We have a yard that grit-blasts and paints hull sections and big pipes by hand inside a booth, and they want people out of there. We need a robot that runs on floor rails alongside the work and carries their two blast nozzles. We'd build it to order, about two a year, each for one customer. It's a middle-priced machine: cost matters, but a stopped booth costs them more. With its track it gets a strip of concrete floor 1.3 m wide and 12 m long, with a free walkway behind for supply lines. It should travel 7.5 m at 0.3 m/s or better.

The work's face stands 2.2 m from the middle of the track. With the jets level and the leading nozzle 300 mm off the surface, it has to cover heights from 0.5 to 2.4 m. The jets must also turn 45° to either side. The nozzles have a 9.5 mm throat, run at 7 bar and push back with 75 N each. Their hoses are 32 mm bore and 48 mm outside. The yard's paint guns fit an ISO 9409-1-50-4-M6 flange, so use that. Allow 10 kg on the flange, plus the jets.

Expect grit everywhere and 30 °C in the booth. There's 400 V three-phase, with 3.4 kW allowed for motors, and clean compressed air. The booth's hoist is good for 600 kg, and the robot without its track has to go on it. If someone hits stop or opens the door, the blast must shut off and everything must stand still within half a second, and the arm mustn't sag when the power goes. Their fitters have to be able to change a drive with the robot on its track.

---

**What the jets and the reach ask**

A jet needs a place (three movements) and a direction (two). Rolling it about its own axis gains little, so I need five driven axes: travel, shoulder, elbow, wrist pitch and wrist swing. A mast with slides would also do it, but would put about 2 m of open guideway in flying grit. Rotary joints can be closed with ring seals, so I choose an arm.

The shoulder sits 425 mm in front of the track's middle and 535 mm above the floor. With the jets level, the leading nozzle's tip is 244 mm ahead of the pitch axis and 58 mm below it. For the pass at 2.4 m, that axis must stand 1,231 mm out and 1,923 mm above the shoulder, which is 2,283 mm away. Links of 1,200 and 1,330 mm reach 2,528 mm at the elbow's 175° stop.

The worst load is the arm stretched forward with the jets pointing up. Payload and jets give (98 + 150) N × 2.5 m = 620 N m at the shoulder. With the arm's own weight I estimate 1,440 N m, and 540 N m at the elbow. A counterweight 0.5 m behind the axis would need (1,440 − 375) / (9.81 × 0.5) = 217 kg to balance the weight alone. That takes a 440 kg robot past the hoist's limit, so the drive carries the arm and spring brakes hold it.

**Keeping the wheels gripping**

Stopping 440 kg from 0.4 m/s in 0.25 s takes 440 × 1.6 = 704 N. At a friction of 0.2 all four wheels hold about 860 N and one axle only half of that, so a 10B chain couples the axles. The 750 W motor and 50:1 gearbox could push 2.4 × 50 / 0.075 = 1,600 N before losses, so grip is the limit. A sprung measuring wheel keeps the position when the driven wheels slip.

The rails are A45 crane rail at 1,000 mm gauge. Only the left wheels have flanges, so the gauge may stray a little. A stretched arm tries to tip the carriage over its front rail. I don't want the carriage's weight alone to decide that, so a hook at each corner reaches under the rail head. Its pull on the floor anchors is still to be worked out.

The frame is welded steel tube under two 3 mm sheet hoods, with the arm rising between them. The chain runs in a closed case, and a hatch between the hoods gives access to it.

**A shoulder held on both sides**

The link hangs between two 20 mm cheeks. On the far side a size 160 cycloidal reducer locates it. On the near side a spherical roller bearing floats 2 mm each way, so the two don't fight. A welded frame won't put both in line by itself. The far cheek is therefore machined flat, never welded, and bolted to a faced foot through 22 mm holes for M16 screws. The fitter shifts it until the link turns freely, then drills and dowels it.

The 1.5 kW motor gives 4.8 × 4 × 156 = 2,995 N m before losses. The reducer's 1,600 N m is the rating that counts, 11% above the estimate.

The link's core is a closed steel box, 180 × 100 × 4 mm. Even where the shoulder hub's hole is cut out of both faces, 1,440 N m gives 1.44e6 × 90 / 8.9e6 = 15 MPa. A light aluminium cover keeps grit off the drive.

Behind the link stands a telescopic strut, the rear buffer and rest. A gas spring there would push the arm down in work, so it has no spring. It must go from 606 mm to 1,558 mm, more than twice its shut length, so it has two stages.

**Elbow, forearm and wrist**

A 750 W motor straight on the elbow's 171:1 reducer would give 2.4 × 171 = 410 N m, too little. A 24:60 toothed belt raises that to 1,026 N m before losses, and the reducer is rated at 784. The belt also lets the motor lie across the link, lower down, where its weight loads the shoulder less.

The forearm is a box of 4 mm 5052 sheet, 136 × 110 mm, cut to a lattice so that grit falls through. At the first cable window, 300 mm from the elbow, about 420 N m gives 420e3 × 68 / 1.91e6 = 15 MPa. A round tube would be simpler, but the pitch motor fits inside this box and can be reached there.

Both wrist axes use the same set: a 200 W motor, a bevel gearbox and a 100:1 strain wave unit rated at 40 N m, against an estimated 20. The unit's output is the ISO flange itself. The nozzles hang 292 mm to the near side of the forearm, so the hoses pass it. A swivelling clamp on a post leads them there.

**Making two a year**

No tooling pays at this volume. Nearly everything is laser-cut, folded, sawn or turned, then welded. Faces that carry reducers are cut after welding, or on parts that are never welded. The rail steel is preheated before its ties are welded on.

The drives sit in a sheet-steel tub that the lid shuts on foam. Clean air sweeps it: 200 W / 15 W/K warms it by about 13 K, to 43 °C in the booth.

The order is track, frame, axles and chain, electrics, link, shoulder drive, forearm, wrist, cables, and the hoods last. For shoulder service the link is driven to 128° and two 20 mm pins lock it to the far cheek. Motor, brake or reducer can then come off.

**Check**

- Floor strip: met. The carriage is 1.13 m wide over its handles and the track 10.4 m long. The supply lines drag on the walkway.
- Travel: met, 8.6 m between limit switches. Speed: met, 0.4 m/s (the motor allows 0.47).
- Heights: met. 2.4 m is worked out above. At 0.5 m the pitch axis is √(1,231² + 23²) = 1,231 mm from the shoulder and the elbow at 58°, clear of its 30° stop. The second nozzle sits 55 mm farther back, so it works at about 355 mm.
- Sideways: met, 51°. The jets sit 26° off square to the swing axis, so 60° of swing gives less than 60°.
- 10 kg plus jets: to be tested. The shoulder's margin is thin and rests on estimated weights. Before release they must be summed from the model, with the blast hoses, which it leaves out, added; above 1,600 N m the reducer must grow.
- Hoist: the weight is met by estimate, the lifting is missed. Of 920 kg in all, the rails are 20.8 m × 22.1 = 460 kg and the robot about 440 kg. Weigh the first one. It has no lifting eyes, so it goes up in slings, and the rail hooks must come off first. The frame needs eyes, placed to suit the centre of gravity with the arm parked. That centre, and a way for the slings past the arm and the hoods, have to be worked out first.
- Motor power: met, 1,500 + 2 × 750 + 2 × 200 = 3,400 W.
- Tool flange and hoses: met, with four M6 on a 50 mm circle and holders for 32 × 48 mm hose.
- Grit and heat: to be tested. The wrist motors are IP65 but stand in the rebound, and may need covers. The drives' maker has to confirm 43 °C.
- Stop: to be tested. The relay shuts the blast pot's valve at once, the axes ramp down in 0.25 s, and the brakes lose their supply at 0.5 s. Air left in the hoses still blows out: how long has to be worked out for the yard's hose length, and the hoses need a vent valve if it passes half a second.
- Holding without power: missed if the elbow's belt breaks, otherwise to be tested. Every motor has a spring brake. The shoulder's must hold 1,440 / (4 × 156) = 2.3 N m, and the brakes' ratings are still to be confirmed. The elbow's brake sits in the motor, ahead of the belt, so a broken belt drops the forearm. The elbow needs a second spring brake, on the reducer's side of the belt, that closes when the belt breaks and stops the fall. It must hold 540 / 171 = 3.2 N m, and more to stop a moving forearm. Its size, its room and a sensor for the break have to be worked out: the cover leaves only 10 mm beside the large pulley.
- Service on the track: met for the travel motor, which lifts out once the lid is off, and for the shoulder's drive if it can still bring the link to 128°; if it can't, the arm must be slung from the hoist first. To be tested for the travel gearbox. With that end of the carriage propped on the track, and the near hood, chain pan and plain wheel off, its axle draws out toward the work, keys down. The gearbox's 70 mm key is lifted out in the 391 − 250 = 141 mm between gearbox and bearing, and the wheel key, √(19² + 5²) = 19.6 mm from the axis at most, passes the bearings' 20 mm radius. Try it on the first robot. For the elbow motor or belt, the forearm must be propped first, for the pitch motor the wrist, and for the swing motor the tool.
- Painting: missed for solvent paint. Nothing is explosion-protected, so solvent paint is out until that is settled. The yard has to name the booth's explosion zone. Motors, switches and sensors must suit it, and the tub must be purged before power comes on.
- Cost: not costed. Parts and hours must be priced before an offer.

Other weak spots: the hoses may bend to about R 250 if the swivel lags, so I need their smallest allowed radius. The wrist has no hard stops, only the controller's limits: stops must be added if an overrun can tear a cable. Bare steel will rust, and the yard has to say which coating it wants.

The model that follows doesn't have these yet:

- Second elbow brake, lifting eyes: both hold up release.
- Explosion protection: holds up release for solvent paint only.
- Wrist stops, wrist motor covers, a vent valve for the hoses, a coating on the bare steel: open until settled.

design.py (build123d, millimetres) builds the pieces and their assembly, and ends with product, the parts list, where each made piece names the folder of its shop programs. Its other words: bodies: what moves as one, the first standing still; joins: how the copies of a body hold; joints: a tree, each at 0 in the pose drawn; stops: copies that meet at the end of a range; loops: pins that close a linkage; couples: gears, screws, belts and cables; cables: drawn only; order: each copy with the way it comes from, and how far; show: about six seconds of the product at work; slack: loose by nature, but captive; yearly: how many are made in a year; spec: the ratings, loads, sizes and flows of such a product; drives: what moves each axis; tools: tool points with their payload. Part 1 of 6:

FILE: design.py
"""Five-axis rail robot for grit blasting and painting: track, carriage, covered upper link, lattice forearm, wrist and twin nozzles."""

import functools
import math
from collections import Counter, namedtuple

from build123d import *


# ---------------------------------------------------------------- fasteners and fits
PITCH_OF = {3: 0.5, 4: 0.7, 5: 0.8, 6: 1, 8: 1.25, 10: 1.5, 12: 1.75, 14: 2, 16: 2}
CLEAR = {3: 3.4, 4: 4.5, 5: 5.5, 6: 6.6, 8: 9, 10: 11, 12: 13.5}
CAP_HEAD = {4: 7, 5: 8.5, 6: 10, 8: 13, 10: 16, 12: 18, 14: 21, 16: 24}  # ISO 4762
BUTTON_HEAD = {3: (5.7, 1.65), 5: (9.5, 2.75), 6: (10.5, 3.3), 8: (14, 4.4)}  # ISO 7380
CLINCH_HOLE, CLINCH_HOLE_M6 = 6.4, 8.7  # for self-clinching nuts M5 and M6
CONTACT = {5: (12, 1.1), 6: (14, 1.3), 8: (18, 1.6)}  # toothed contact washers, which bite through scale and paint
SLIP = 0.03  # off a pilot's diameter
TIGHT = 0.012  # on a bearing's journal, k5
EDGE_BREAK, SCREW_HOLE_MOST = 0.3, 14  # on the cut edges of sheets that a hand meets; holes for screws and clinch nuts stay square
DOWEL_FLOAT = 1  # a dowel's slot is so much longer than wide
O_CORD, O_DEEP, O_WIDE = 2, 1.5, 2.7  # an O-ring and its groove: squeezed by a quarter, filled to 78%
GREASE_PLUG, GREASE_PLUG_LENGTH = 10, 8  # DIN 906, M10 x 1
Key = namedtuple("Key", "width height length sunk")  # DIN 6885 A
WHEEL_KEY, GEARBOX_KEY, SPROCKET_KEY, ELBOW_KEY = Key(10, 8, 40, 5), Key(12, 8, 70, 5), Key(12, 8, 28, 5), Key(6, 6, 20, 3.5)

# ---------------------------------------------------------------- axes
SHOULDER_X, SHOULDER_Z = 425, 535
LINK_LENGTH, FOREARM_LENGTH = 1200, 1330
LINK_ANGLE, FOREARM_ANGLE = 128, 1.2
LINK_RANGE = (19, 133)  # from stop to stop
FOLD_RANGE = (30, 175)  # between link and forearm, from stop to stop
PITCH_RANGE, SWING_RANGE = 90, 60  # each way
SWING_AHEAD, SWING_UP, SWING_Y = 15, 137, 390  # the swing gearbox, from the pitch axis; so far out that the hoses pass the forearm

# ---------------------------------------------------------------- track
GAUGE = 1000
RAIL_H, RAIL_HEAD, RAIL_FOOT, RAIL_WEB, RAIL_EDGE = 55, 45, 125, 24, 8  # DIN 536 A45
TRACK_FROM, TRACK_TO = -3250, 7150
TIE_Y = (-2715, -1515, 2485, 6485)
TIE_W, TIE_LENGTH = 50, GAUGE - RAIL_FOOT
Section = namedtuple("Section", "w h wall r")
ANCHOR_X, ANCHOR_FROM, ANCHOR_PITCH = 44, 400, 800  # holes for the floor's countersunk anchors M12
STOP_TUBE, STOP_H = Section(40, 80, 4, 6), 135
STOP_Y = (TRACK_FROM + 15 + STOP_TUBE.h / 2, TRACK_TO - 15 - STOP_TUBE.h / 2)
STOP_BASE, STOP_SCREWS, STOP_THREAD = (52, 94, 10), [(0, -22), (0, 22)], 24
FLAG_W, FLAG_H, FLAG_X = 40, 75, -320

# ---------------------------------------------------------------- hoods and deck
HALF, LENGTH, SHEET, BEND_R, HEM_Z = 550, 1185, 3, 3, 50
NEAR_DEPTH, NEAR_TOP, LID_EDGE = 480, 615, 28
FAR_DEPTH, FAR_TOP, SKIRT_Z, SKIRT_LEG = 305, 735, 575, 52
FAR_Y = LENGTH - FAR_DEPTH
RAIL_NOTCH, FLAG_NOTCH = (56, 64), (60, 100)  # width, top
LID_SCREW_X, LID_SCREW_Z = [-500 + 125 * k for k in range(9)], NEAR_TOP - 19
LID_BACK_SCREW_X = LID_SCREW_X[:7:2]
HOOD_SCREW_Z, NEAR_SCREW_Y, FAR_SCREW_Y = 270, (120, 420), (85, 215)  # from each hood's outer face
HOOD_HOLE, BUFFER_HOLE = 11, 20  # wide enough for a folded hood on a welded frame
NEAR_HANDLE_Z, FAR_HANDLE_Z, HANDLE_HOLES = 498, 606, 110
BUFFER_D, BUFFER_LENGTH, BUFFER_Z = 90, 80, 150
DECK_Z, DECK_FROM, DECK_TO, DECK_HEM = 510, NEAR_DEPTH + 3, FAR_Y - 3, 250
DECK_END, DECK_FOOT, DECK_WINDOW, WINDOW_R = 280, 42, (130, 40), 12
DECK_SCREW_Y, DECK_SCREW_Z, DECK_FOOT_X = (540, 820), 275, 306
STRUT_SLOT = (-282, 376, 56)  # middle, length, width
SHIELD_TOP = 448

# ---------------------------------------------------------------- frame and running gear
FRAME_TUBE, END_TUBE = Section(80, 80, 5, 8), Section(40, 80, 5, 8)
PAD, PAD_T, SHIM_T = 40, 8, 2  # each hood drops over the pads with this play, which shims cut to suit then fill
FRAME_OUT = HALF - SHEET - SHIM_T - PAD_T
FRAME_IN = FRAME_OUT - FRAME_TUBE.w
FRAME_Z = 265
FRAME_TOP, FRAME_UNDER = FRAME_Z + FRAME_TUBE.h / 2, FRAME_Z - FRAME_TUBE.h / 2
FRAME_END = 40  # from the hood's outer face
CROSS_Y, CROSS_HOLE = (472, 888), 24
CORNER_T, CORNER_W, CORNER_FROM = 10, 80, 92
BOSS_D, BOSS_LENGTH = 40, FRAME_END - CORNER_T - SHEET
HOOK_T, HOOK_SCREWS, SCRAPER_T, SCRAPER_SCREWS = 10, [(-22, 108), (22, 108)], 5, [(-18, 78), (18, 78)]
WHEEL_D, FLANGE_D, TREAD, TREAD_R, WHEEL_W, WHEEL_BORE = 150, 176, 48, 2, 70, 32  # flanges on the left rail only, so that the gauge may stray
WHEEL_HUB_D, WHEEL_HUB, WHEEL_HUB_X, WHEEL_RECESS = 70, 52, 446, 100
AXLE_Y, AXLE_Z, AXLE_D = (200, 1017), RAIL_H + WHEEL_D / 2, 40  # 128 links of chain
CHAIN_X, CHAIN_PITCH, CHAIN_W, ROLLER_D = -200, 15.875, 19, 10.16  # ISO 606 10B-1
SPROCKET_TEETH, SPROCKET_D, SPROCKET_T, SPROCKET_HUB, SPROCKET_LENGTH, SPROCKET_SET = 25, 133, 9, 64, 30, 21
CHAIN_R, CHAIN_DIP = SPROCKET_D / 2 + 4, 18  # the shoe dips a new chain by 18 and a worn one by 100, when two links come out
SHOE_Y, SHOE_D, SHOE_H, SHOE_R, SHOE_THREAD, TENSION_SCREW = 810, 60, 30, 60, 18, 150  # its screw is reached through the strut's slot
CASE_W, CASE_Y, CASE_HOLE, PAN_T = 94, (AXLE_Y[0] - 85, AXLE_Y[1] + 85), AXLE_D + 4, 2
PAN_SCREWS = [(sum(AXLE_Y) / 2 + 320 * k, 75) for k in (-1, 0, 1)]
HATCH_AT, HATCH, HATCH_WINDOW, HATCH_SCREWS = (663, 171), (354, 102), (314, 84), (334, 64)  # y, z: in the chain case's left side, between the hoods
AXLE_HALF = WHEEL_HUB_X + WHEEL_HUB - 1
WHEEL_KEY_X = WHEEL_HUB_X + 26
WHEEL_PLATE_T, WHEEL_PLATE_W, WHEEL_PLATE_Z, WHEEL_HOLE, WHEEL_SLOT = 15, 140, (60, 295), 76, 44
UCF_SQUARE, UCF_HOLES, UCF_FLANGE, UCF_RING, UCF_SET, UCF_BOLT = 130, 102, 15, 53, 44, 14  # UCF208
TRAVEL_X, TORQUE_T, TORQUE_Z, TORQUE_SCREWS = 200, 10, (180, 295), [(80, -45), (80, 45)]
BUSH_D, BUSH_W, BUSH_SLEEVE, BUSH_LENGTH = 36, 16, 20, 24  # rubber: the gearbox rides on the axle, and the plate takes only its torque
CHEEK_T, NEAR_CHEEK_Y, FAR_CHEEK_Y = 20, 475, 905  # their far faces
NEAR_CHEEK_R, FAR_CHEEK_R, CHEEK_BASE = 72, 119, (-245, 104)
SKIM = 1  # milled off a plate where a reducer or the stub shaft sits
FOOT_T, FOOT_TOP, FOOT_HOLE, CHEEK_LIFT = 15, -125, 22, 25  # the far cheek shifts on its foot until the link turns freely, and is then dowelled
FOOT_STOCK, FOOT_STEP = 5, 22  # milled off the welded foot, down to a step above its seam
CHEEK_BOLTS, CHEEK_DOWELS, CHEEK_DOWEL = [(-180 + 70 * k, -180) for k in range(4)], [(-100, -150), (30, -150)], 12
FRAME_EARTH = (-180, -185)
GUSSET_T, GUSSET_L, GUSSET_H = 10, 150, 100
STRIP, STRIP_GAP, STRIP_SCREWS = (40, 200, 20), 6, [(0, -70), (0, 70)]  # over its flag from 120 before the buffers touch until they are squeezed by half
BRACKET_T, BRACKET_W, BRACKET_TOP, BRACKET_REACH = 4, 40, 290, 113
BRACKET_Z = RAIL_EDGE + FLAG_H + STRIP_GAP + STRIP[2]
SWITCH_LENGTH, SWITCH_GAP = 50, 3
GAUGE_WHEEL, GAUGE_WHEEL_Y = 200 / math.pi, 760  # a measuring wheel of 200 a turn: it keeps the place when the driven wheels slip
ENCODER_ARM, ENCODER_BASE, ENCODER_SCREWS = 12, (-90, 68), [(-18, 0), (18, 0)]

# ---------------------------------------------------------------- bought drives, to catalogue sizes
Servo = namedtuple("Servo", "square length flange pilot circle screw shaft reach")
SERVO_200, SERVO_750, SERVO_1500 = Servo(60, 135, 7, 50, 70, 5, 14, 30), Servo(80, 190, 8, 70, 90, 6, 19, 40), Servo(130, 200, 12, 110, 145, 8, 22, 55)
PLUG_LENGTH = 35
Gearbox = namedtuple("Gearbox", "servo body neck reach output sleeve")  # body: x from, x to, width, z from, z to
TRAVEL_BOX = Gearbox(SERVO_750, (-70, 100, 130, -50, 50), 70, 145, 55, 30)
SHOULDER_BOX = Gearbox(SERVO_1500, (-50, 50, 100, -55, 60), 90, 140, 28, 36)
WRIST_BOX = Gearbox(SERVO_200, (-32, 32, 64, -32, 32), 46, 120, 12, 24)
BOX_FLANGE, BOX_FLANGE_T, BOX_CIRCLE, BOX_PILOT = 140, 12, 165, 80  # the shoulder gearbox's output side
WRIST_NECK_D, WRIST_NECK, WRIST_BOX_CIRCLE, WRIST_BOX_PILOT = 60, 16, 46, 32
Reducer = namedtuple("Reducer", "outside flange nose nose_end length pilot pilot_length circle screws screw output out_circle out_screws out_screw room gear shaft")
SHOULDER_GEAR = Reducer(238, 20, 202, 60, 67, 202, 15, 222, 16, 8, 170, 136, 12, 10, 160, 44, 28)  # cycloidal, size 160, its output bolted through
ELBOW_GEAR = Reducer(190, 40, 158, 74, 82, 120, 3.5, 174, 12, 8, 130, 96, 8, 10, 90, 36, 19)  # cycloidal, size 80
WRIST_GEAR = Reducer(93, 22, 72, 41, 43, 72, 3, 82, 6, 5, 63, 50, 4, 6, 58, 30, 12)  # strain wave, size 20; output ISO 9409-1-50-4-M6
OUTPUT_BACK = 12  # a reducer's output begins so far inside its flange
TOOL_PILOT, TOOL_DOWEL = 31.5, 6  # ISO 9409-1-50-4-M6
RATIO = {"travel": 50, "shoulder bevel": 4, "shoulder": 156, "elbow": 171, "wrist bevel": 1, "wrist": 100}

# ---------------------------------------------------------------- shoulder
REDUCER_Y = FAR_CHEEK_Y - SKIM + SHOULDER_GEAR.flange
ADAPTER_T = 42
HUB_D, HUB_WALL, HUB_FROM, HUB_FLANGE_T, HUB_PILOT = 101.6, 8, 511, 20, 70
HUB_TO = REDUCER_Y - SHOULDER_GEAR.length - HUB_FLANGE_T
Stop = namedtuple("Stop", "r length width pad pad_w")  # a block at the radius r, with a polyurethane pad on each side
SHOULDER_STOP = Stop(108, 50, 40, 15, 25)  # straight under the axis
FINGER_T, FINGER_DISC, FINGER_W = 25 - SKIM, 60, 35
SWITCH_LEAD, REAR_SWITCH_LEAD = 8.5, 3.5  # a limit switch opens four degrees before its pad, the shoulder's rear one two, and stays covered
# Two pins through the far cheek lock the parked link and carry its far side, while motor, brake or reducer are off; the far hood goes on only without them.
PARK_ANGLE, LOCK_R, LOCK_ANGLES, LOCK_D, LOCK_PLAY = 128, 145, (92, 140), 20, 0.5  # the pins' angles above the forward horizontal
LOCK_T, LOCK_LAP, LOCK_EAR, CHEEK_EAR, EAR_SPREAD = 12, 8, 176, 185, 6
RACK, RACK_AT, RACK_HOLES = (110, 70, 6), (-60, 1100), [(-30, -15), (30, -15)]  # where the pins are kept, under the far hood
ADAPTER_PLUGS, HEAD_PLUGS = [(0, -76), (0, 76)], [(-54, 0), (54, 0)]  # to fill and drain the reducers; the elbow's with the link upright
OUTPUT_RINGS, ELBOW_RING = (80, 152), 130  # O-rings inside and outside the hub screws, and behind the elbow's reducer
STUB_D, STUB_FLANGE, STUB_CIRCLE, STUB_PILOT = 40, 79, 62, 40
ROLLER_OD, ROLLER_W, FLOAT = 80, 28, 2  # sealed spherical roller bearing BS2-2208; it floats each way, since the reducer locates the link
HOUSING_D, HOUSING_T, HOUSING_PILOT, HOUSING_CIRCLE = 136, 32, 90, 114

# ---------------------------------------------------------------- upper link: u along it from the shoulder, w toward its underside
COVER_T, COVER_R, COVER_FROM, COVER_TO, COVER_NECK = 2, 110, 495, 840, 575
COVER_START, COVER_STOP = (216, 126), (965, 845)  # u at the underside and at the front
COVER_TAPER = 1090  # where the underside begins to widen
COVER_KNEE = -40
COVER_HOLES = [(705, 695, 90), (920, 712, 45)]  # u, y, diameter
BAR_U, BAR_W, BAR_H, BAR_HOLE = (315, 595, 830), 20, 40, 28
POSTS, POST_D = [(u, w) for u in (250, 750) for w in (-40, 40)], 16
HOSE_POST = (680, 0)
SPINE_W, SPINE_FROM, SPINE_TO, SPINE_T, SPINE_R, SPINE_U = 180, 550, 650, 4, 6, (-80, 1091)
HEAD_T, HEAD_R, HEAD_TONGUE = 15, 100, (250, 138)
HEAD_Y = SPINE_FROM + SPINE_T + HEAD_T - SKIM  # the reducer's seat
BELT_PITCH, BELT_LENGTH, BELT_W, BELT_BACK, SMALL_TEETH, LARGE_TEETH = 5, 1690, 25, 1.7, 24, 60  # HTD 5M
PULLEY_Y, BELT_Y = 507, 510
MOTOR_U, MOTOR_WINDOW = 460.6, (104, 92)  # the belt's length sets it
MOTOR_PLATE, MOTOR_PLATE_T, MOTOR_SLOTS, SLOT_TRAVEL = (130, 140), 8, (90, 116), 12
NUT_BAR = (16, 10, 120)
GUARD_R, GUARD_FROM, GUARD_SEAM = 77, 385, 0.4
GASKET_W, GASKET_FREE, GASKET_FITTED = 8, 6, 4  # between the belt's guard and the spine
JACK_BLOCK, JACK_GAP = (12, 24, 14), 12
CARTRIDGE_D, CARTRIDGE_FLANGE, CARTRIDGE_T, CARTRIDGE_CIRCLE, CAP_T = 52, 84, 8, 68, 3
BALL_ID, BALL_OD, BALL_W = 20, 42, 12  # bearing 6004-2RS
COLLAR_D, LIP_SEAL = 26, (37, 7)  # shaft seal DIN 3760
CARTRIDGE_Y = SPINE_FROM + SPINE_T - CARTRIDGE_T
ELBOW_STOP, SPINE_CABLE_U = Stop(124, 30, 30, 10, 20), 900  # at the spine's end
STOP_PLATE_T, STOP_PLATE_FINGER = 20, 25
DRUM_D, DRUM_FROM, DRUM_WEB, DRUM_BORE, DRUM_SPIGOT = 212, 600, 12, 50, 62  # its end is the counterface of 210 that a V-ring VL-190 needs
DRUM_TO = HEAD_Y + ELBOW_GEAR.length + DRUM_WEB
ELBOW_DOWEL, ELBOW_DOWEL_SUNK, CLAMP_RING = 10, 14, (118, 64, 8)
# The strut has no spring: it runs free in work, and shuts on a bumper to carry the link when that is laid right back.
STRUT_FOOT, STRUT_HEAD, LUG_Y = (-515, 405), (627, 175), 800  # x, z on the frame; u, w on the link
STRUT_D, STAGE_D, ROD_D, STRUT_WALL, STRUT_SHUT, STRUT_STROKE = 44, 32, 18, 3, 606, 480
EYE_D, EYE_W, EYE_BASE, PIN_D, STRUT_CAP_T, GLAND_SEAT, GLAND_HEAD = 28, 20, 20, 16, 6, 20, 7
WIPER_SECTION, WIPER_SEAT, WIPER_LIP = 4, 4, 3  # metal-cased rod wipers d x d + 8 x 4/7
BUMPER_D, BUMPER_T, PISTON_FLOOR, FLOOR_HOLE = 32, 15, 3, 15
BREATHER_AT, BREATHER_M = 37, 5  # from the foot's pin: under the deck and beside the bumper, where it also drains the tube
LUG_T, LUG_R, PIN_M, PIN_THREAD = 20, 18, 12, 18  # takes the whole thread of a shoulder screw ISO 7379
LUG_BASE = (505, 680, 40)  # u from, u to, w
ARM_BAR, ARM_AT, ARM_SCREWS = (50, 25), (640, 62), [(-14, 0), (14, 0)]  # on the shut strut's line
PIN_LENGTH = EYE_W + 0.2
STRUT_Y = LUG_Y + PIN_LENGTH / 2

# ---------------------------------------------------------------- forearm, wrist and tool
FORE_Y, FORE_W, FORE_H, FORE_T = DRUM_TO + STOP_PLATE_T, 110, 136, 4
LATTICE_PITCH, LATTICE_FROM, LATTICE_BAYS, DIAMOND, TRIANGLE, CHORD = 100, 150, 10, (33, 38), (31, 20), 12
WINDOW_U, WINDOW = (350, 1000), (120, 70)  # cable windows in the chords
DOUBLER_T, DOUBLER_L, TIP_SLOT = 10, 85, 16  # the slot lets the gearbox's shaft in
WRIST_FLANGE_D, WRIST_FLANGE_T, WRIST_FLANGE_CIRCLE, WRIST_RECESS = 120, 14, 107, 8.5
WRIST_FACE = WRIST_BOX.body[4] + WRIST_NECK  # from a wrist motor's axis to its flange
WRIST_OUT = WRIST_FACE + WRIST_FLANGE_T + WRIST_GEAR.length
PITCH_Y = FORE_Y + WRIST_FACE - WRIST_OUT
PITCH_T, PITCH_R, PITCH_H = 15, 60, SWING_UP - WRIST_FACE
SHELF_T, SHELF_AHEAD, SHELF_HALF, SHELF_SCREWS, SHELF_DOWELS, SHELF_DOWEL = 10, 100, 65, (-48, -16, 16, 48), (-32, 32), 5
RING_LENGTH = 12
TOOL_T, WEB_T = 12, 15
LANCE_ANGLE, LANCE_SPACING, LANCE_BACK, CLAMP_AT = 26, 140, (70, 125), (144, -7)  # the clamp from the tool plate's underside
CLAMP_T, CLAMP_H, CLAMP_CAP_H, CLAMP_GAP, CLAMP_SCREWS, CLAMP_END = 25, 30, 32, 0.5, 24, 34
NOZZLE_D, NOZZLE_LENGTH, NOZZLE_THROAT, NOZZLE_THREAD, HOLDER_D, HOLDER_LENGTH = 32, 165, 9.5, (42, 25), 54, 150
GRIP_D, GRIP_LENGTH = 44, 95
HOSE_D, HOSE_SCREWS = 48, [(-70, 0), (-70, 180), (-120, 90), (-120, 270)]  # along and round each holder: they bite into the hose's wall
HOOD_HOSE_CLAMP, HOSE_CLAMP_T, HOSE_PITCH = (-300, 600), 2, 80  # on the far hood
SWIVEL_U, SWIVEL_REACH, SWIVEL_POST_D, SWIVEL_THREAD = 300, 35, 25, 16  # the hoses' last clamp turns on a post, in the nozzles' middle plane
WEB_EARTH, SHELF_EARTH = (10, -25), (0, 100)

# ---------------------------------------------------------------- electrics
POWER, SIGNAL, LEAD, TRUNK = 9, 6.5, 4, 14  # cable diameters
TRAY_X, TRAY_FROM, TRAY_TO = (-500, 130), 45, 466
SEAL_W, SEAL_FREE, SEAL_FITTED = 20, 12, 8  # the tub's rim squeezes the foam by a third
TRAY_UP = NEAR_TOP - SHEET - SEAL_FITTED
TRAY_Z = FRAME_TOP + SHEET
TRAY_SCREW_X = (-440, 70)
Entry = namedtuple("Entry", "cables pitch")
ENTRY_W, ENTRY_T = 40, 15
TRAY_ENTRY = Entry((TRUNK,) * 4 + (LEAD, POWER, SIGNAL) + (POWER, SIGNAL) * 3 + (LEAD,) * 2, 26)
DECK_ENTRY, LINK_ENTRY = Entry((TRUNK,) * 5, 26), Entry((POWER, SIGNAL) * 2, 14)
SIDE_ENTRY, SIDE_ENTRY_Y, WIRE_Z = Entry((SIGNAL, POWER, LEAD, LEAD, SIGNAL, LEAD), 35), 270, 565
ENTRY_X, ENTRY_Z, DECK_ENTRY_Y, LINK_ENTRY_W, LINK_ENTRY_Y = -410, 355, 580, 65, 738  # x of the first cable
Drive = namedtuple("Drive", "width height")
DRIVE_1500, DRIVE_750, DRIVE_200 = Drive(85, 180), Drive(55, 170), Drive(40, 130)
DRIVES = {"shoulder": (-190, DRIVE_1500), "elbow": (-105, DRIVE_750), "pitch": (-42, DRIVE_200), "swing": (13, DRIVE_200), "travel": (76, DRIVE_750)}
DRIVE_Y, DRIVE_LENGTH, DRIVE_HOLES, SOCKET_H = 175, 160, 174, 10
SOCKETS = {name: 20 * k - 70 for k, name in enumerate(("mains", "logic", "bus", "stop", "halt", "brake", "encoder", "motor"))}
TERMINAL_AT, TERMINAL, TERMINAL_HOLES, TERMINAL_PITCH = (-308, 335), (260, 60, 65), 280, 10
RELAY_AT, RELAY, RELAY_HOLES = (-385, 110), (100, 68, 120), 116
BOARD_AT, BOARD, BOARD_T, STANDOFF = (-385, 215), (200, 90), 2, 10
BOARD_HOLES = [(-94, -40), (-94, 40), (-30, 0), (30, 0), (94, -40), (94, 40)]
BRAKE_TERMINALS = [(-46 + 28 * k, -38) for k in range(5)]
SWITCH_TERMINALS = [(-70 + 28 * k, 38) for k in range(6)]
SUPPLY_TERMINAL, RELAY_TERMINAL, REPORT_TERMINAL = (-93, 18), (-93, -18), (93, 10)
GROMMET_HOLE, GROMMET_AT, BLOCK_H = 14, (-268, 279), 12
EARTH_AT, LID_EARTH, LUG_LENGTH, LUG_BARREL = (-100, 355), (-20, 330), 24, {"Earth lug": 8, "Static lug": 5}
PLUG_AT, COUPLING_AT, COUPLING_D = (-2150, -490), (-2105, -575), 26
AIR_X, AIR_M, AIR_OUT, VENT_AT, VENT_M, BULKHEAD_THREAD = 20, 20, 30, (-277, 110), 32, 12  # cooling air comes in behind the drives, and leaves by the floor beside them


# ================================================================ helpers
BASE = (Align.CENTER, Align.CENTER, Align.MIN)
HUNG = (Align.CENTER, Align.CENTER, Align.MAX)
FLIP = Rot(180, 0, 0)
PX, PY, PZ = Vector(1, 0, 0), Vector(0, 1, 0), Vector(0, 0, 1)


def polar(r, angle):
    return r * math.cos(math.radians(angle)), r * math.sin(math.radians(angle))


def ring(circle, count, start=0):
    return [polar(circle / 2, start + 360 * k / count) for k in range(count)]


def corners(a, b, x=0, y=0):
    return [(x + i * a / 2, y + j * b / 2) for i in (-1, 1) for j in (-1, 1)]


def spot(origin, z=PZ, x=None):
    return Plane(origin, x_dir=x, z_dir=z).location


def top(z):
    return Pos(0, 0, z)


def holes(face, points, d, depth):
    """Plain holes from a face into the piece."""
    with Locations(*[face * Pos(*p) for p in points]):
        Cylinder(d / 2, depth, align=HUNG, mode=Mode.SUBTRACT)


def blind(face, points, d, depth):
    """Drilled holes that end in the drill's point."""
    holes(face, points, d, depth)
    with Locations(*[face * Pos(*p, -depth) * FLIP for p in points]):
        Cone(d / 2, 0, d / 2 / math.tan(math.radians(59)), align=BASE, mode=Mode.SUBTRACT)


def tapped(face, points, m, depth):
    """Blind threads, drilled three pitches deeper."""
    holes(face, points, m, depth)
    blind(face, points, round(m - PITCH_OF[m] + 0.01, 1), depth + 3 * PITCH_OF[m])


def dowel_slots(face, points, d, depth, angle):
    """They point at the pilot or the round dowel that centres the piece, and so only keep it from turning."""
    with BuildSketch(face) as slots:
        with Locations(*points):
            SlotCenterToCenter(DOWEL_FLOAT, d + SLIP, rotation=angle)
    extrude(slots.sketch, -depth, mode=Mode.SUBTRACT)


def block(x0, x1, y0, y1, z0, z1, mode=Mode.ADD):
    with Locations(((x0 + x1) / 2, (y0 + y1) / 2, (z0 + z1) / 2)):
        Box(abs(x1 - x0), abs(y1 - y0), abs(z1 - z0), mode=mode)


def outline(points, plane=Plane.XY):
    """A face through (x, y) or (x, y, corner radius)."""
    face = Face(Wire.make_polygon([p[:2] for p in points]))
    for p in points:
        if len(p) > 2 and p[2]:
            face = face.fillet_2d(p[2], [min(face.vertices(), key=lambda v: math.dist((v.X, v.Y), p[:2]))])
    return plane * (face if face.normal_at().Z > 0 else -face)


def folded(line, t, r, plane=Plane.XY):
    """The section of a sheet whose middle follows the line, bent with the inside radius r."""
    ways = [(Vector(*b) - Vector(*a)).normalized() for a, b in zip(line, line[1:])]
    sides = []
    for hand in (1, -1):
        sides.append([])
        for p, a, b in zip(line, [ways[0], *ways], [*ways, ways[-1]]):
            q, turn = Vector(*p) + PZ.cross(a + b) * (hand * t / 2 / (1 + a.dot(b))), a.cross(b).Z * hand
            sides[-1].append((q.X, q.Y, 0 if abs(turn) < 1e-9 else r if turn > 0 else r + t))
    return outline(sides[0] + sides[1][::-1], plane)


def chamfered(points):
    """A lathe profile of (radius, z) or (radius, z, chamfer), with its chamfers drawn out."""
    out = []
    for before, p, after in zip([points[-1], *points], points, [*points[1:], points[0]]):
        for q in (before, after) if len(p) > 2 else (None,):
            f = p[2] / math.dist(p[:2], q[:2]) if q else 0
            out.append((p[0] + f * (q[0] - p[0]), p[1] + f * (q[1] - p[1])) if q else p)
    return out


def profile(points):
    return outline(chamfered(points), Plane.XZ)


def turned(points):
    with BuildPart() as part:
        revolve(profile(points), Axis.Z)
    return part.part


def tube_section(s):
    with BuildSketch() as section:
        RectangleRounded(s.w, s.h, s.r)
        RectangleRounded(s.w - 2 * s.wall, s.h - 2 * s.wall, s.r - s.wall, mode=Mode.SUBTRACT)
    return section.sketch


def lug(left, right, r):
    """A plate from the base line left - right up round a circle about the origin."""
    touch = [polar(r, math.degrees(math.atan2(p[1], p[0]) + hand * math.acos(r / math.hypot(*p)))) for p, hand in ((right, 1), (left, -1))]
    away = Vector(*left) + Vector(*right)
    with BuildSketch() as plate:
        with BuildLine():
            Polyline(touch[1], left, right, touch[0])
            ThreePointArc(touch[0], -away.normalized() * r, touch[1])
        make_face()
    return plate.sketch if plate.face().normal_at().Z > 0 else -plate.face()


def finger(stop, angle, hand, width, disc):
    """Stands out from a disc and meets the stop's pad flat when the stop lies at that angle."""
    face, tip = stop.width / 2 + stop.pad, stop.r + stop.length / 2
    points = [(0.6 * disc, face), (tip, face, 3), (tip - 0.4 * width, face + width, 6), polar(0.9 * disc, 95)]
    return Rot(0, 0, angle) * outline([(p[0], hand * p[1], *p[2:]) for p in points])


def beside(stop, leads=(SWITCH_LEAD, SWITCH_LEAD)):
    """From a stop's middle to each of its limit switches."""
    return [s * (stop.width / 2 + stop.pad + lead) for s, lead in zip((-1, 1), leads)]


def ring_groove(face, bore):
    """For an O-ring in a flat face."""
    revolve(face * profile([(bore / 2, 0), (bore / 2, -O_DEEP), (bore / 2 + O_WIDE, -O_DEEP), (bore / 2 + O_WIDE, 0)]), face.z_axis, mode=Mode.SUBTRACT)


def keyseat(face, key):
    """A shaft's keyseat: the face lies on top of the shaft, x along it."""
    with BuildSketch(face) as seat:
        SlotOverall(key.length, key.width)
    extrude(seat.sketch, -key.sunk, mode=Mode.SUBTRACT)


def key_width(d):
    return 4 if d <= 12 else 5 if d <= 17 else 6 if d <= 22 else 8


def keyed_bore(d, z0, z1):
    holes(top(z1), [(0, 0)], d, z1 - z0)
    block(0, d / 2 + 2.8, -key_width(d) / 2, key_width(d) / 2, z0, z1, Mode.SUBTRACT)


def break_edges(sheet, t, size, up_to=math.inf):
    """Both sides of a sheet, round its outline and openings, up to that x. A size of 0 leaves the blank as the laser cuts it."""
    if size:
        bend = lambda f: f.geom_type == GeomType.CYLINDER and max(e.length for e in f.edges().filter_by(GeomType.LINE)) > 2 * t
        sides = [f for f in sheet.faces() if bend(f) or 2 * f.area > t * sum(e.length for e in f.edges())]
        rims = Counter(e for f in sides for w in f.wires() if w.length > math.pi * SCREW_HOLE_MOST for e in w.edges())
        chamfer([e for e, count in rims.items() if count == 1 and e.center().X < up_to], size)


def entry_holes(entry):
    return [((k - (len(entry.cables) - 1) / 2) * entry.pitch, 0) for k in range(len(entry.cables))]


def entry_screws(entry):
    return [(s * (len(entry.cables) * entry.pitch / 2 + 12), 0) for s in (-1, 1)]


def entry_window(face, entry, depth):
    """The cut-out behind a cable entry frame."""
    with BuildSketch(face) as window:
        RectangleRounded(len(entry.cables) * entry.pitch, max(entry.cables) + 10, 4)
    extrude(window.sketch, -depth, mode=Mode.SUBTRACT)
    holes(face, entry_screws(entry), CLINCH_HOLE, depth)


# ================================================================ frames: x along the link, z toward the viewer
SHOULDER = Pos(SHOULDER_X, 0, SHOULDER_Z) * Rot(90, 0, 0)
LINK = SHOULDER * Rot(0, 0, LINK_ANGLE)
ELBOW = LINK * Pos(LINK_LENGTH, 0)
FORE = ELBOW * Rot(0, 0, FOREARM_ANGLE - LINK_ANGLE)
WRIST = FORE * Pos(FOREARM_LENGTH, 0)
PITCH = WRIST * Rot(0, 0, -FOREARM_ANGLE)
SWING = PITCH * Pos(SWING_AHEAD, SWING_UP)
TOOL = SWING * Pos(0, -WRIST_OUT - TOOL_T)


def near(frame, y, u=0, w=0):
    """On a link at the depth y, facing the viewer."""
    return frame * Pos(u, w, -y)


def far(frame, y, u=0, w=0):
    """The same, facing away."""
    return near(frame, y, u, w) * FLIP


TRAY_ENTRY_AT = spot((ENTRY_X - entry_holes(TRAY_ENTRY)[0][0], TRAY_TO, ENTRY_Z), PY, PX)
SIDE_ENTRY_AT = spot((TRAY_X[1] + SHEET, SIDE_ENTRY_Y, WIRE_Z), PX, PY)
DECK_ENTRY_AT = Pos(ENTRY_X - entry_holes(DECK_ENTRY)[0][0], DECK_ENTRY_Y, DECK_Z)
LINK_ENTRY_AT = spot((COVER_STOP[0], LINK_ENTRY_W, -LINK_ENTRY_Y), PX, -PZ)
SHOULDER_SWITCHES = [(x, -SHOULDER_STOP.r - 5) for x in beside(SHOULDER_STOP, (REAR_SWITCH_LEAD, SWITCH_LEAD))]
ELBOW_SWITCHES = [(LINK_LENGTH - ELBOW_STOP.r, w) for w in beside(ELBOW_STOP)]
SPINE_CABLE_HOLES = [(SPINE_CABLE_U, w) for w in beside(ELBOW_STOP)]
ELBOW_DOWELS = ring(ELBOW_GEAR.out_circle, 2, 90)
SHOULDER_SCREWS = ring(SHOULDER_GEAR.circle, SHOULDER_GEAR.screws)
ELBOW_SCREWS = ring(ELBOW_GEAR.circle, ELBOW_GEAR.screws)
CARTRIDGE_SCREWS = ring(CARTRIDGE_CIRCLE, 4, 45)
WRIST_FLANGE_SCREWS = ring(WRIST_FLANGE_CIRCLE, 6, 30)
TOOL_DOWEL_AT = [(0, WRIST_GEAR.out_circle / 2)]
AIR_AT = spot((AIR_X, TRAY_TO, ENTRY_Z), PY, PX)


def out_screws(gear):
    return ring(gear.out_circle, gear.out_screws, 180 / gear.out_screws)


# ================================================================ track
RAIL_THREADS = [spot((x, RAIL_H, TRACK_TO - at - y), PY) for at in STOP_Y for x, y in STOP_SCREWS]


def make_rail():
    """Comes cut to length, drilled for the floor's anchors and tapped for the end stops."""
    half = [(RAIL_FOOT / 2, 0), (RAIL_FOOT / 2, RAIL_EDGE), (27, 11), (RAIL_WEB / 2, 15, 6), (RAIL_WEB / 2, 31, 4), (RAIL_HEAD / 2, 35), (RAIL_HEAD / 2, RAIL_H, 4)]
    with BuildPart() as rail:
        extrude(outline(half + [(-p[0], *p[1:]) for p in half[::-1]]), TRACK_TO - TRACK_FROM)
        with Locations(*[spot((ANCHOR_X, 11, z), PY) for z in range(ANCHOR_FROM, TRACK_TO - TRACK_FROM, ANCHOR_PITCH)]):
            CounterSinkHole(CLEAR[12] / 2, 14, 11, 90)
        for face in RAIL_THREADS:
            holes(face, [(0, 0)], 12, STOP_THREAD)
    return rail.part


def make_tie():
    with BuildPart() as tie:
        Box(TIE_W, RAIL_EDGE, TIE_LENGTH, align=BASE)
    return tie.part


def make_end_stop():
    with BuildPart() as stop:
        extrude(tube_section(STOP_TUBE), STOP_H)
    return stop.part


def make_end_stop_base():
    """Screwed to the rail's head from inside the post."""
    with BuildPart() as base:
        with BuildSketch():
            RectangleRounded(*STOP_BASE[:2], 5)
        extrude(amount=STOP_BASE[2])
        holes(top(STOP_BASE[2]), STOP_SCREWS, CLEAR[12], STOP_BASE[2])
    return base.part


FLAG_EARTH = spot((0, FLAG_W / 2, FLAG_H / 2), PY)


def make_limit_flag():
    with BuildPart() as flag:
        Box(FLAG_W, FLAG_W, FLAG_H, align=BASE)
        tapped(FLAG_EARTH, [(0, 0)], 6, 14)  # the booth's earth lead to the track
    return flag.part


# ================================================================ frame
def member(section, length, top_holes=(), side_holes=()):
    """A frame tube along z, its y upward, with M5 threads in its top wall (x, z) or its +x wall (y, z)."""
    with BuildPart() as tube:
        extrude(tube_section(section), length)
        for x, z in top_holes:
            holes(spot((x, section.h / 2, z), PY), [(0, 0)], 5, section.wall)
        for y, z in side_holes:
            holes(spot((section.w / 2, y, z), PX), [(0, 0)], 5, section.wall)
    return tube.part


SIDE_LENGTH, CROSS_LENGTH = LENGTH - 2 * FRAME_END, 2 * FRAME_IN


SIDE_HOLES = [(DECK_SCREW_Z - FRAME_Z, y - FRAME_END) for y in DECK_SCREW_Y]


def make_left_side_member():
    return member(FRAME_TUBE, SIDE_LENGTH, side_holes=SIDE_HOLES)


def make_right_side_member():
    return member(FRAME_TUBE, SIDE_LENGTH, side_holes=[(y, SIDE_LENGTH - z) for y, z in SIDE_HOLES])


def make_near_cross_member():
    return member(FRAME_TUBE, CROSS_LENGTH, [(CROSS_HOLE, FRAME_IN + DECK_FOOT_X), *((-CROSS_HOLE, FRAME_IN + x) for x in TRAY_SCREW_X)])


def make_far_cross_member():
    return member(FRAME_TUBE, CROSS_LENGTH, [(-CROSS_HOLE, FRAME_IN + DECK_FOOT_X)])


def make_near_end_member():
    return member(END_TUBE, CROSS_LENGTH, [(0, FRAME_IN + x) for x in TRAY_SCREW_X])


def make_far_end_member():
    return member(END_TUBE, CROSS_LENGTH)


def make_wheel_plate():
    low, high = (z - AXLE_Z for z in WHEEL_PLATE_Z)
    with BuildPart() as plate:
        extrude(outline([(-WHEEL_PLATE_W / 2, low, 8), (WHEEL_PLATE_W / 2, low, 8), (WHEEL_PLATE_W / 2, high), (-WHEEL_PLATE_W / 2, high)]), WHEEL_PLATE_T)
        holes(top(WHEEL_PLATE_T), [(0, 0)], WHEEL_HOLE, WHEEL_PLATE_T)
        block(-WHEEL_SLOT / 2, WHEEL_SLOT / 2, low, 0, 0, WHEEL_PLATE_T, Mode.SUBTRACT)
        holes(top(WHEEL_PLATE_T), corners(UCF_HOLES, UCF_HOLES), UCF_BOLT, WHEEL_PLATE_T)
    return plate.part


def make_corner_plate():
    with BuildPart() as plate:
        extrude(outline([(-CORNER_W / 2, CORNER_FROM, 5), (CORNER_W / 2, CORNER_FROM, 5), (CORNER_W / 2, FRAME_TOP, 5), (-CORNER_W / 2, FRAME_TOP, 5)]), CORNER_T)
        holes(top(CORNER_T), HOOK_SCREWS, 10, CORNER_T)
        holes(top(CORNER_T), [(0, FRAME_Z)], 12.5, CORNER_T)  # vents the side member
    return plate.part


def make_buffer_boss():
    with BuildPart() as boss:
        Cylinder(BOSS_D / 2, BOSS_LENGTH, align=BASE)
        holes(top(BOSS_LENGTH), [(0, 0)], 12, BOSS_LENGTH)
    return boss.part


def make_hood_pad():
    with BuildPart() as pad:
        extrude(outline([(x, y, 4) for x, y in ring(PAD * math.sqrt(2), 4, 45)]), PAD_T)
        holes(top(PAD_T), [(0, 0)], 8, PAD_T)
    return pad.part


def shim(screws, depth):
    """Slides in from the bay, between a hood's side and its two pads."""
    with BuildPart() as strip:
        extrude(outline([(screws[0] - PAD / 2, -PAD / 2, 10), (depth, -PAD / 2, 2), (depth, PAD / 2, 2), (screws[0] - PAD / 2, PAD / 2, 10)]), SHIM_T)
        holes(top(SHIM_T), [(at, 0) for at in screws], HOOD_HOLE, SHIM_T)
    return strip.part


def make_near_shim():
    return shim(NEAR_SCREW_Y, NEAR_DEPTH)


def make_far_shim():
    return shim(FAR_SCREW_Y, FAR_DEPTH)


CHEEK_FEET = [(x, FRAME_TOP - SHOULDER_Z) for x in CHEEK_BASE]


def make_near_cheek():
    with BuildPart() as cheek:
        extrude(lug(*CHEEK_FEET, NEAR_CHEEK_R), CHEEK_T)
        holes(top(CHEEK_T), [(0, 0)], HOUSING_PILOT, CHEEK_T)
        chamfer(cheek.edges().filter_by(GeomType.CIRCLE).filter_by(lambda e: abs(e.radius - HOUSING_PILOT / 2) < 0.01).sort_by(Axis.Z)[-1], 0.5)
        holes(top(CHEEK_T), ring(HOUSING_CIRCLE, 6), 8, CHEEK_T)
        holes(top(CHEEK_T), [FRAME_EARTH], 6, CHEEK_T)
        holes(top(CHEEK_T), SHOULDER_SWITCHES, 12, CHEEK_T)
    return cheek.part


STOP_BLOCK_LENGTH = HUB_FROM - NEAR_CHEEK_Y


def make_shoulder_stop():
    with BuildPart() as stop:
        Box(SHOULDER_STOP.width, SHOULDER_STOP.length, STOP_BLOCK_LENGTH, align=BASE)
    return stop.part


FOOT_FACE_FROM = FRAME_TOP - SHOULDER_Z + FOOT_STEP


def make_cheek_foot():
    """Faced on the welded frame, square to the shoulder's axis and at its distance from the near cheek."""
    with BuildPart() as foot:
        extrude(outline([*CHEEK_FEET, (CHEEK_BASE[1], FOOT_TOP, 8), (CHEEK_BASE[0] + 70, FOOT_TOP, 8)]), FOOT_T + FOOT_STOCK)
        block(*CHEEK_BASE, FOOT_FACE_FROM, FOOT_TOP, FOOT_T, FOOT_T + FOOT_STOCK, Mode.SUBTRACT)
        holes(top(FOOT_T), CHEEK_BOLTS, FOOT_HOLE, FOOT_T)
        holes(top(FOOT_T), CHEEK_DOWELS, CHEEK_DOWEL, FOOT_T)
    return foot.part


SKIM_FROM = FOOT_TOP + 3
NOSE_SEAT = SHOULDER_GEAR.nose + 0.15  # a slide fit for the bought reducer


def lock_holes(turn=0):
    return [polar(LOCK_R, angle - turn) for angle in LOCK_ANGLES]


def lock_ears(r, corner, turn=0):
    return [(*polar(r, angle + s * EAR_SPREAD - turn), corner) for angle, s in zip(LOCK_ANGLES, (-1, 1))]


def make_far_cheek():
    """Not welded, so that the reducer's seat stays flat."""
    with BuildPart() as cheek:
        extrude(outline([*[(x, z + CHEEK_LIFT) for x, z in CHEEK_FEET], (FAR_CHEEK_R, -100, 60), (FAR_CHEEK_R, 70, 60), *lock_ears(CHEEK_EAR, 30)]), CHEEK_T)
        block(CHEEK_BASE[0], FAR_CHEEK_R, SKIM_FROM, CHEEK_EAR, 0, SKIM, Mode.SUBTRACT)
        holes(top(CHEEK_T), [(0, 0)], NOSE_SEAT, CHEEK_T)
        chamfer(cheek.edges().filter_by(GeomType.CIRCLE).filter_by(lambda e: abs(e.radius - NOSE_SEAT / 2) < 0.01).sort_by(Axis.Z)[0], 0.5)
        holes(top(CHEEK_T), SHOULDER_SCREWS, SHOULDER_GEAR.screw, CHEEK_T)
        holes(top(CHEEK_T), CHEEK_BOLTS, 16, CHEEK_T)
        holes(top(CHEEK_T), CHEEK_DOWELS, CHEEK_DOWEL, CHEEK_T)
        holes(top(CHEEK_T), lock_holes(), LOCK_D, CHEEK_T)
    return cheek.part


def make_pin_rack():
    with BuildPart() as rack:
        with BuildSketch():
            RectangleRounded(*RACK[:2], 8)
        extrude(amount=RACK[2])
        holes(top(RACK[2]), RACK_HOLES, LOCK_D + LOCK_PLAY, RACK[2])
    return rack.part


def make_gusset():
    with BuildPart() as gusset:
        extrude(outline([(10, 0), (GUSSET_L, 0), (GUSSET_L, 12), (12, GUSSET_H), (0, GUSSET_H), (0, 10)]), GUSSET_T)
    return gusset.part


def make_torque_plate():
    y0, y1 = FRAME_END + END_TUBE.w - AXLE_Y[0], CROSS_Y[0] - FRAME_TUBE.w / 2 - AXLE_Y[0]
    low, high, waist = TORQUE_Z[0] - AXLE_Z, TORQUE_Z[1] - AXLE_Z, FRAME_Z - 30 - AXLE_Z
    with BuildPart() as plate:
        extrude(outline([(y0, waist), (-80, low, 10), (80, low, 10), (y1, waist), (y1, high), (y0, high)]), TORQUE_T)
        holes(top(TORQUE_T), [(y, z) for z, y in TORQUE_SCREWS], BUSH_D, TORQUE_T)
    return plate.part


def make_strut_foot():
    with BuildPart() as foot:
        extrude(lug((-12, FRAME_TOP - STRUT_FOOT[1]), (36, FRAME_TOP - STRUT_FOOT[1]), LUG_R), LUG_T)
        holes(top(LUG_T), [(0, 0)], PIN_M, LUG_T)
    return foot.part


def make_switch_bracket():
    m = BRACKET_T / 2
    with BuildPart() as bracket:
        extrude(folded([(m, BRACKET_TOP - BRACKET_Z), (m, m), (BRACKET_REACH + STRIP_SCREWS[1][1] + 12, m)], BRACKET_T, BRACKET_T, Plane.YZ), BRACKET_W / 2, both=True)
        holes(Pos(0, BRACKET_REACH, BRACKET_T), STRIP_SCREWS, CLEAR[5], BRACKET_T)
    return bracket.part


GAUGE_WHEEL_Z = RAIL_H + GAUGE_WHEEL / 2 - 0.2  # its arm's spring flattens the tread
ENCODER_PLATE_T = 10


def make_encoder_plate():
    high = WHEEL_PLATE_Z[1] - GAUGE_WHEEL_Z - ENCODER_BASE[1]
    with BuildPart() as plate:
        extrude(outline([(-30, -20, 5), (30, -20, 5), (30, high), (-30, high)]), ENCODER_PLATE_T)
        holes(top(ENCODER_PLATE_T), ENCODER_SCREWS, 6, ENCODER_PLATE_T)
    return plate.part


# ================================================================ running gear
def wheel_profile(flanged):
    mid = GAUGE / 2 - WHEEL_HUB_X
    z0, z1, r = mid - WHEEL_W / 2, mid + WHEEL_W / 2, (FLANGE_D if flanged else WHEEL_D) / 2
    groove = [(r, mid - TREAD / 2), (WHEEL_D / 2, mid - TREAD / 2), (WHEEL_D / 2, mid + TREAD / 2), (r, mid + TREAD / 2)] if flanged else []
    return [(WHEEL_BORE / 2, 0, 0.5), (WHEEL_HUB_D / 2, 0, 1), (WHEEL_HUB_D / 2, z0), (r, z0, 2), *groove, (r, z1, 2), (WHEEL_RECESS / 2, z1, 2), (WHEEL_RECESS / 2, WHEEL_HUB), (WHEEL_BORE / 2, WHEEL_HUB, 1)]


WHEEL_KEYWAY = WHEEL_BORE / 2 + 3.3


def wheel(flanged):
    with BuildPart() as disc:
        revolve(profile(wheel_profile(flanged)), Axis.Z)
        if flanged:
            fillet(disc.edges().filter_by(GeomType.CIRCLE).filter_by(lambda e: abs(e.radius - WHEEL_D / 2) < 0.01), TREAD_R)
        block(0, WHEEL_KEYWAY, -WHEEL_KEY.width / 2, WHEEL_KEY.width / 2, 0, WHEEL_HUB, Mode.SUBTRACT)
    return disc.part


def make_wheel():
    return wheel(True)


def make_plain_wheel():
    return wheel(False)


SEAT_D = WHEEL_BORE - 0.02
AXLE_END = [(AXLE_D / 2, WHEEL_HUB_X, 0.5), (SEAT_D / 2, WHEEL_HUB_X), (SEAT_D / 2, AXLE_HALF, 1), (0, AXLE_HALF)]
AXLE_THREAD = 24
AXLE_SEATS = [(z, SEAT_D, WHEEL_KEY) for z in (-WHEEL_KEY_X, WHEEL_KEY_X)]
GEARBOX_SEAT, SPROCKET_SEAT = (TRAVEL_X, AXLE_D, GEARBOX_KEY), (CHAIN_X + (SPROCKET_LENGTH - SPROCKET_T) / 2, AXLE_D, SPROCKET_KEY)


def axle_profile():
    return [(p[0], -p[1], *p[2:]) for p in AXLE_END[::-1]] + AXLE_END

def axle(seats):
    with BuildPart() as shaft:
        revolve(profile(axle_profile()), Axis.Z)
        for end in (top(AXLE_HALF), FLIP * top(AXLE_HALF)):
            tapped(end, [(0, 0)], 12, AXLE_THREAD)
        for z, d, key in seats:
            keyseat(spot((d / 2, 0, z), PX, PZ), key)
    return shaft.part


def make_drive_axle():
    return axle([*AXLE_SEATS, SPROCKET_SEAT, GEARBOX_SEAT])


def make_coupled_axle():
    return axle([*AXLE_SEATS, SPROCKET_SEAT])


WHEEL_WASHER_T = 5


def make_wheel_washer():
    with BuildPart() as washer:
        Cylinder(28, WHEEL_WASHER_T, align=BASE)
        holes(top(WHEEL_WASHER_T), [(0, 0)], CLEAR[12], WHEEL_WASHER_T)
    return washer.part


def make_hook():
    """Its lip runs 2 under the rail's head, on the -x side."""
    side, lip, over = -RAIL_HEAD / 2 - 6, -RAIL_WEB / 2 - 5, RAIL_H + 4
    with BuildPart() as hook:
        extrude(outline([(-50, 20, 6), (lip, 20, 2), (lip, 30.5), (side, 34), (side, over, 3), (39, over, 3), (39, 124, 5), (-39, 124, 5), (-50, 80)]), HOOK_T)
        holes(top(HOOK_T), HOOK_SCREWS, CLEAR[10], HOOK_T)
        holes(top(HOOK_T), SCRAPER_SCREWS, 6, HOOK_T)
    return hook.part


def make_scraper():
    with BuildPart() as scraper:
        extrude(outline([(-32, RAIL_H, 2), (32, RAIL_H, 2), (32, 92, 2), (-32, 92, 2)]), SCRAPER_T)
        holes(top(SCRAPER_T), SCRAPER_SCREWS, CLEAR[6], SCRAPER_T)
    return scraper.part


def make_chain_case():
    """Top and ends of the case that keeps grit off the chain."""
    m, (y0, y1), low = SHEET / 2, CASE_Y, HEM_Z + PAN_T
    with BuildPart() as band:
        extrude(folded([(y0 + m, low), (y0 + m, FRAME_UNDER - m), (y1 - m, FRAME_UNDER - m), (y1 - m, low)], SHEET, BEND_R, Plane.YZ), CASE_W / 2, both=True)
        holes(top(FRAME_UNDER), [(0, SHOE_Y)], CLEAR[12], SHEET)
    return band.part


def make_chain_case_side():
    """Slotted from below for the axles."""
    (y0, y1), low, r = CASE_Y, HEM_Z + 2 * PAN_T, BEND_R + SHEET
    with BuildPart() as side:
        extrude(outline([(y0, low), (y1, low), (y1, FRAME_UNDER, r), (y0, FRAME_UNDER, r)]), SHEET)
        for y in AXLE_Y:
            holes(top(SHEET), [(y, AXLE_Z)], CASE_HOLE, SHEET)
            block(y - CASE_HOLE / 2, y + CASE_HOLE / 2, low, AXLE_Z, 0, SHEET, Mode.SUBTRACT)
        holes(top(SHEET), PAN_SCREWS, CLINCH_HOLE, SHEET)
    return side.part


def make_hatch_side():
    """The case's left side. Its window lies over the chain's upper run, the connecting link and the shoe."""
    with BuildPart() as side:
        add(make_chain_case_side())
        with BuildSketch(Pos(*HATCH_AT)):
            RectangleRounded(*HATCH_WINDOW, WINDOW_R)
        extrude(amount=SHEET, mode=Mode.SUBTRACT)
        holes(top(SHEET), corners(*HATCH_SCREWS, *HATCH_AT), CLINCH_HOLE, SHEET)
    return side.part


def make_chain_hatch():
    """Comes off from the left, under the frame and between the hoods, with the robot on its track."""
    with BuildPart() as hatch:
        with BuildSketch():
            RectangleRounded(*HATCH, 4)
        extrude(amount=PAN_T)
        holes(top(PAN_T), corners(*HATCH_SCREWS), CLEAR[5], PAN_T)
    return hatch.part


PAN_HALF = CASE_W / 2 + SHEET + PAN_T


def make_chain_pan(edge=EDGE_BREAK):
    """Shuts the case and its slots from below."""
    x, z, side = PAN_HALF - PAN_T / 2, HEM_Z + PAN_T / 2, Plane.YZ.offset(PAN_HALF).location
    with BuildPart() as pan:
        extrude(folded([(-x, AXLE_Z), (-x, z), (x, z), (x, AXLE_Z)], PAN_T, PAN_T, Plane.XZ.offset(-CASE_Y[1])), CASE_Y[1] - CASE_Y[0])
        holes(side, [(y, AXLE_Z) for y in AXLE_Y], CASE_HOLE, 2 * PAN_HALF)
        holes(side, PAN_SCREWS, CLEAR[5], 2 * PAN_HALF)
        with BuildSketch(Plane.YZ.offset(-PAN_HALF) * Pos(*HATCH_AT)):  # room for the hatch
            RectangleRounded(HATCH[0] + 4, HATCH[1] + 4, 6)
        extrude(amount=PAN_T, mode=Mode.SUBTRACT)
        break_edges(pan, PAN_T, edge)
    return pan.part


SHOE_RISE = SHOE_R - math.sqrt(SHOE_R**2 - SHOE_D**2 / 4)
SHOE = [(0, 0), (SHOE_D / 2, SHOE_RISE), (SHOE_D / 2, SHOE_H, 1), (0, SHOE_H)]


def make_tension_shoe():
    """Domed, so that it bears on the chain however its screw has turned it."""
    with BuildPart() as shoe:
        with BuildSketch(Plane.XZ):
            with BuildLine():
                RadiusArc(SHOE[0], SHOE[1], -SHOE_R)
                Polyline(*chamfered(SHOE)[1:], SHOE[0])
            make_face()
        revolve(axis=Axis.Z)
        tapped(top(SHOE_H), [(0, 0)], 12, SHOE_THREAD)
    return shoe.part


# ================================================================ hoods and deck
def hood_wall(depth, height, screws, handle_z, flag_x, lid, edge):
    """The outer face at y = 0, and both sides."""
    x, m = HALF - SHEET / 2, SHEET / 2
    with BuildPart() as wall:
        extrude(folded([(-x, depth), (-x, m), (x, m), (x, depth)], SHEET, BEND_R, Plane.XY.offset(HEM_Z)), height - HEM_Z)
        for at, (width, z) in ((-GAUGE / 2, RAIL_NOTCH), (GAUGE / 2, RAIL_NOTCH), (flag_x, FLAG_NOTCH)):
            block(at - width / 2, at + width / 2, 0, SHEET, HEM_Z, z, Mode.SUBTRACT)
        holes(Plane.XZ.location, [(s * GAUGE / 2, BUFFER_Z) for s in (-1, 1)], BUFFER_HOLE, SHEET)
        for side in (Plane.YZ.offset(HALF).location, Plane.YZ.offset(SHEET - HALF).location):
            holes(side, [(y, HOOD_SCREW_Z) for y in screws], HOOD_HOLE, SHEET)
            holes(side, [(depth / 2 + s * HANDLE_HOLES / 2, handle_z) for s in (-1, 1)], CLINCH_HOLE, SHEET)
        if lid:  # room for the lid's bends
            block(-HALF, HALF, -1, 10, height - BEND_R - 1, height, Mode.SUBTRACT)
            block(-HALF, HALF, depth - 10, depth, height - BEND_R - 1, height, Mode.SUBTRACT)
            holes(Plane.XZ.location, [(at, LID_SCREW_Z) for at in LID_SCREW_X], CLINCH_HOLE, SHEET)
        else:
            holes(Plane.XZ.location, [HOOD_HOSE_CLAMP], CLINCH_HOLE_M6, SHEET)
        break_edges(wall, SHEET, edge)
    return wall.part


def make_near_wall(edge=EDGE_BREAK):
    return hood_wall(NEAR_DEPTH, NEAR_TOP - SHEET, NEAR_SCREW_Y, NEAR_HANDLE_Z, FLAG_X, True, edge)


def make_far_wall(edge=EDGE_BREAK):
    return hood_wall(FAR_DEPTH, FAR_TOP, FAR_SCREW_Y, FAR_HANDLE_Z, -FLAG_X, False, edge)


def make_near_back():
    """Slotted from below for the stub shaft, the limit switches, the cables and the cooling air."""
    x, low, high, slot = HALF - SHEET, FRAME_TOP + 3, NEAR_TOP - SHEET - BEND_R - 1, 53
    left, right = TRAY_ENTRY_AT.position.X + entry_screws(TRAY_ENTRY)[0][0] - 12, AIR_X + 25
    with BuildPart() as back:
        extrude(outline([(-x, low), (left, low), (left, ENTRY_Z + 25, 8), (right, ENTRY_Z + 25, 8), (right, low), (x, low), (x, high), (-x, high)]), SHEET)
        holes(top(SHEET), [(SHOULDER_X, SHOULDER_Z)], 2 * slot, SHEET)
        block(SHOULDER_X - slot, SHOULDER_X + slot, low, SHOULDER_Z, 0, SHEET, Mode.SUBTRACT)
        holes(top(SHEET), [(at, LID_SCREW_Z) for at in LID_BACK_SCREW_X], CLINCH_HOLE, SHEET)
    return back.part


def make_lid(edge=EDGE_BREAK):
    m = SHEET / 2
    with BuildPart() as lid:
        extrude(folded([(-m, -LID_EDGE), (-m, -m), (NEAR_DEPTH + m, -m), (NEAR_DEPTH + m, -LID_EDGE)], SHEET, BEND_R, Plane.YZ), HALF, both=True)
        holes(Plane.XZ.offset(SHEET).location, [(x, LID_SCREW_Z - NEAR_TOP) for x in LID_SCREW_X], CLEAR[5], SHEET)
        holes(Plane.XZ.offset(-NEAR_DEPTH).location, [(x, LID_SCREW_Z - NEAR_TOP) for x in LID_BACK_SCREW_X], CLEAR[5], SHEET)
        holes(top(0), [LID_EARTH], 6, SHEET)
        break_edges(lid, SHEET, edge)
    return lid.part


def make_far_top():
    """The far housing's top, and its skirt toward the link."""
    x, m, depth = HALF - SHEET, SHEET / 2, FAR_DEPTH - SHEET
    with BuildPart() as roof:
        extrude(folded([(m, DECK_Z - FAR_TOP), (m, -m), (depth, -m)], SHEET, BEND_R, Plane.YZ), x, both=True)
        block(SKIRT_LEG - x, x, 0, SHEET, DECK_Z - FAR_TOP, SKIRT_Z - FAR_TOP, Mode.SUBTRACT)
        holes(Plane.XZ.location, [(SHOULDER_X, SHOULDER_Z - FAR_TOP)], SHOULDER_GEAR.nose + 8, SHEET)
        fillet(roof.edges().filter_by(Axis.Z).group_by(Axis.Y)[-1], BEND_R + 0.5)
    return roof.part


def lane(k):
    """The arm's eight cables lie side by side under the deck."""
    return LINK_ENTRY_Y + entry_holes(LINK_ENTRY)[0][0] + k * LINK_ENTRY.pitch
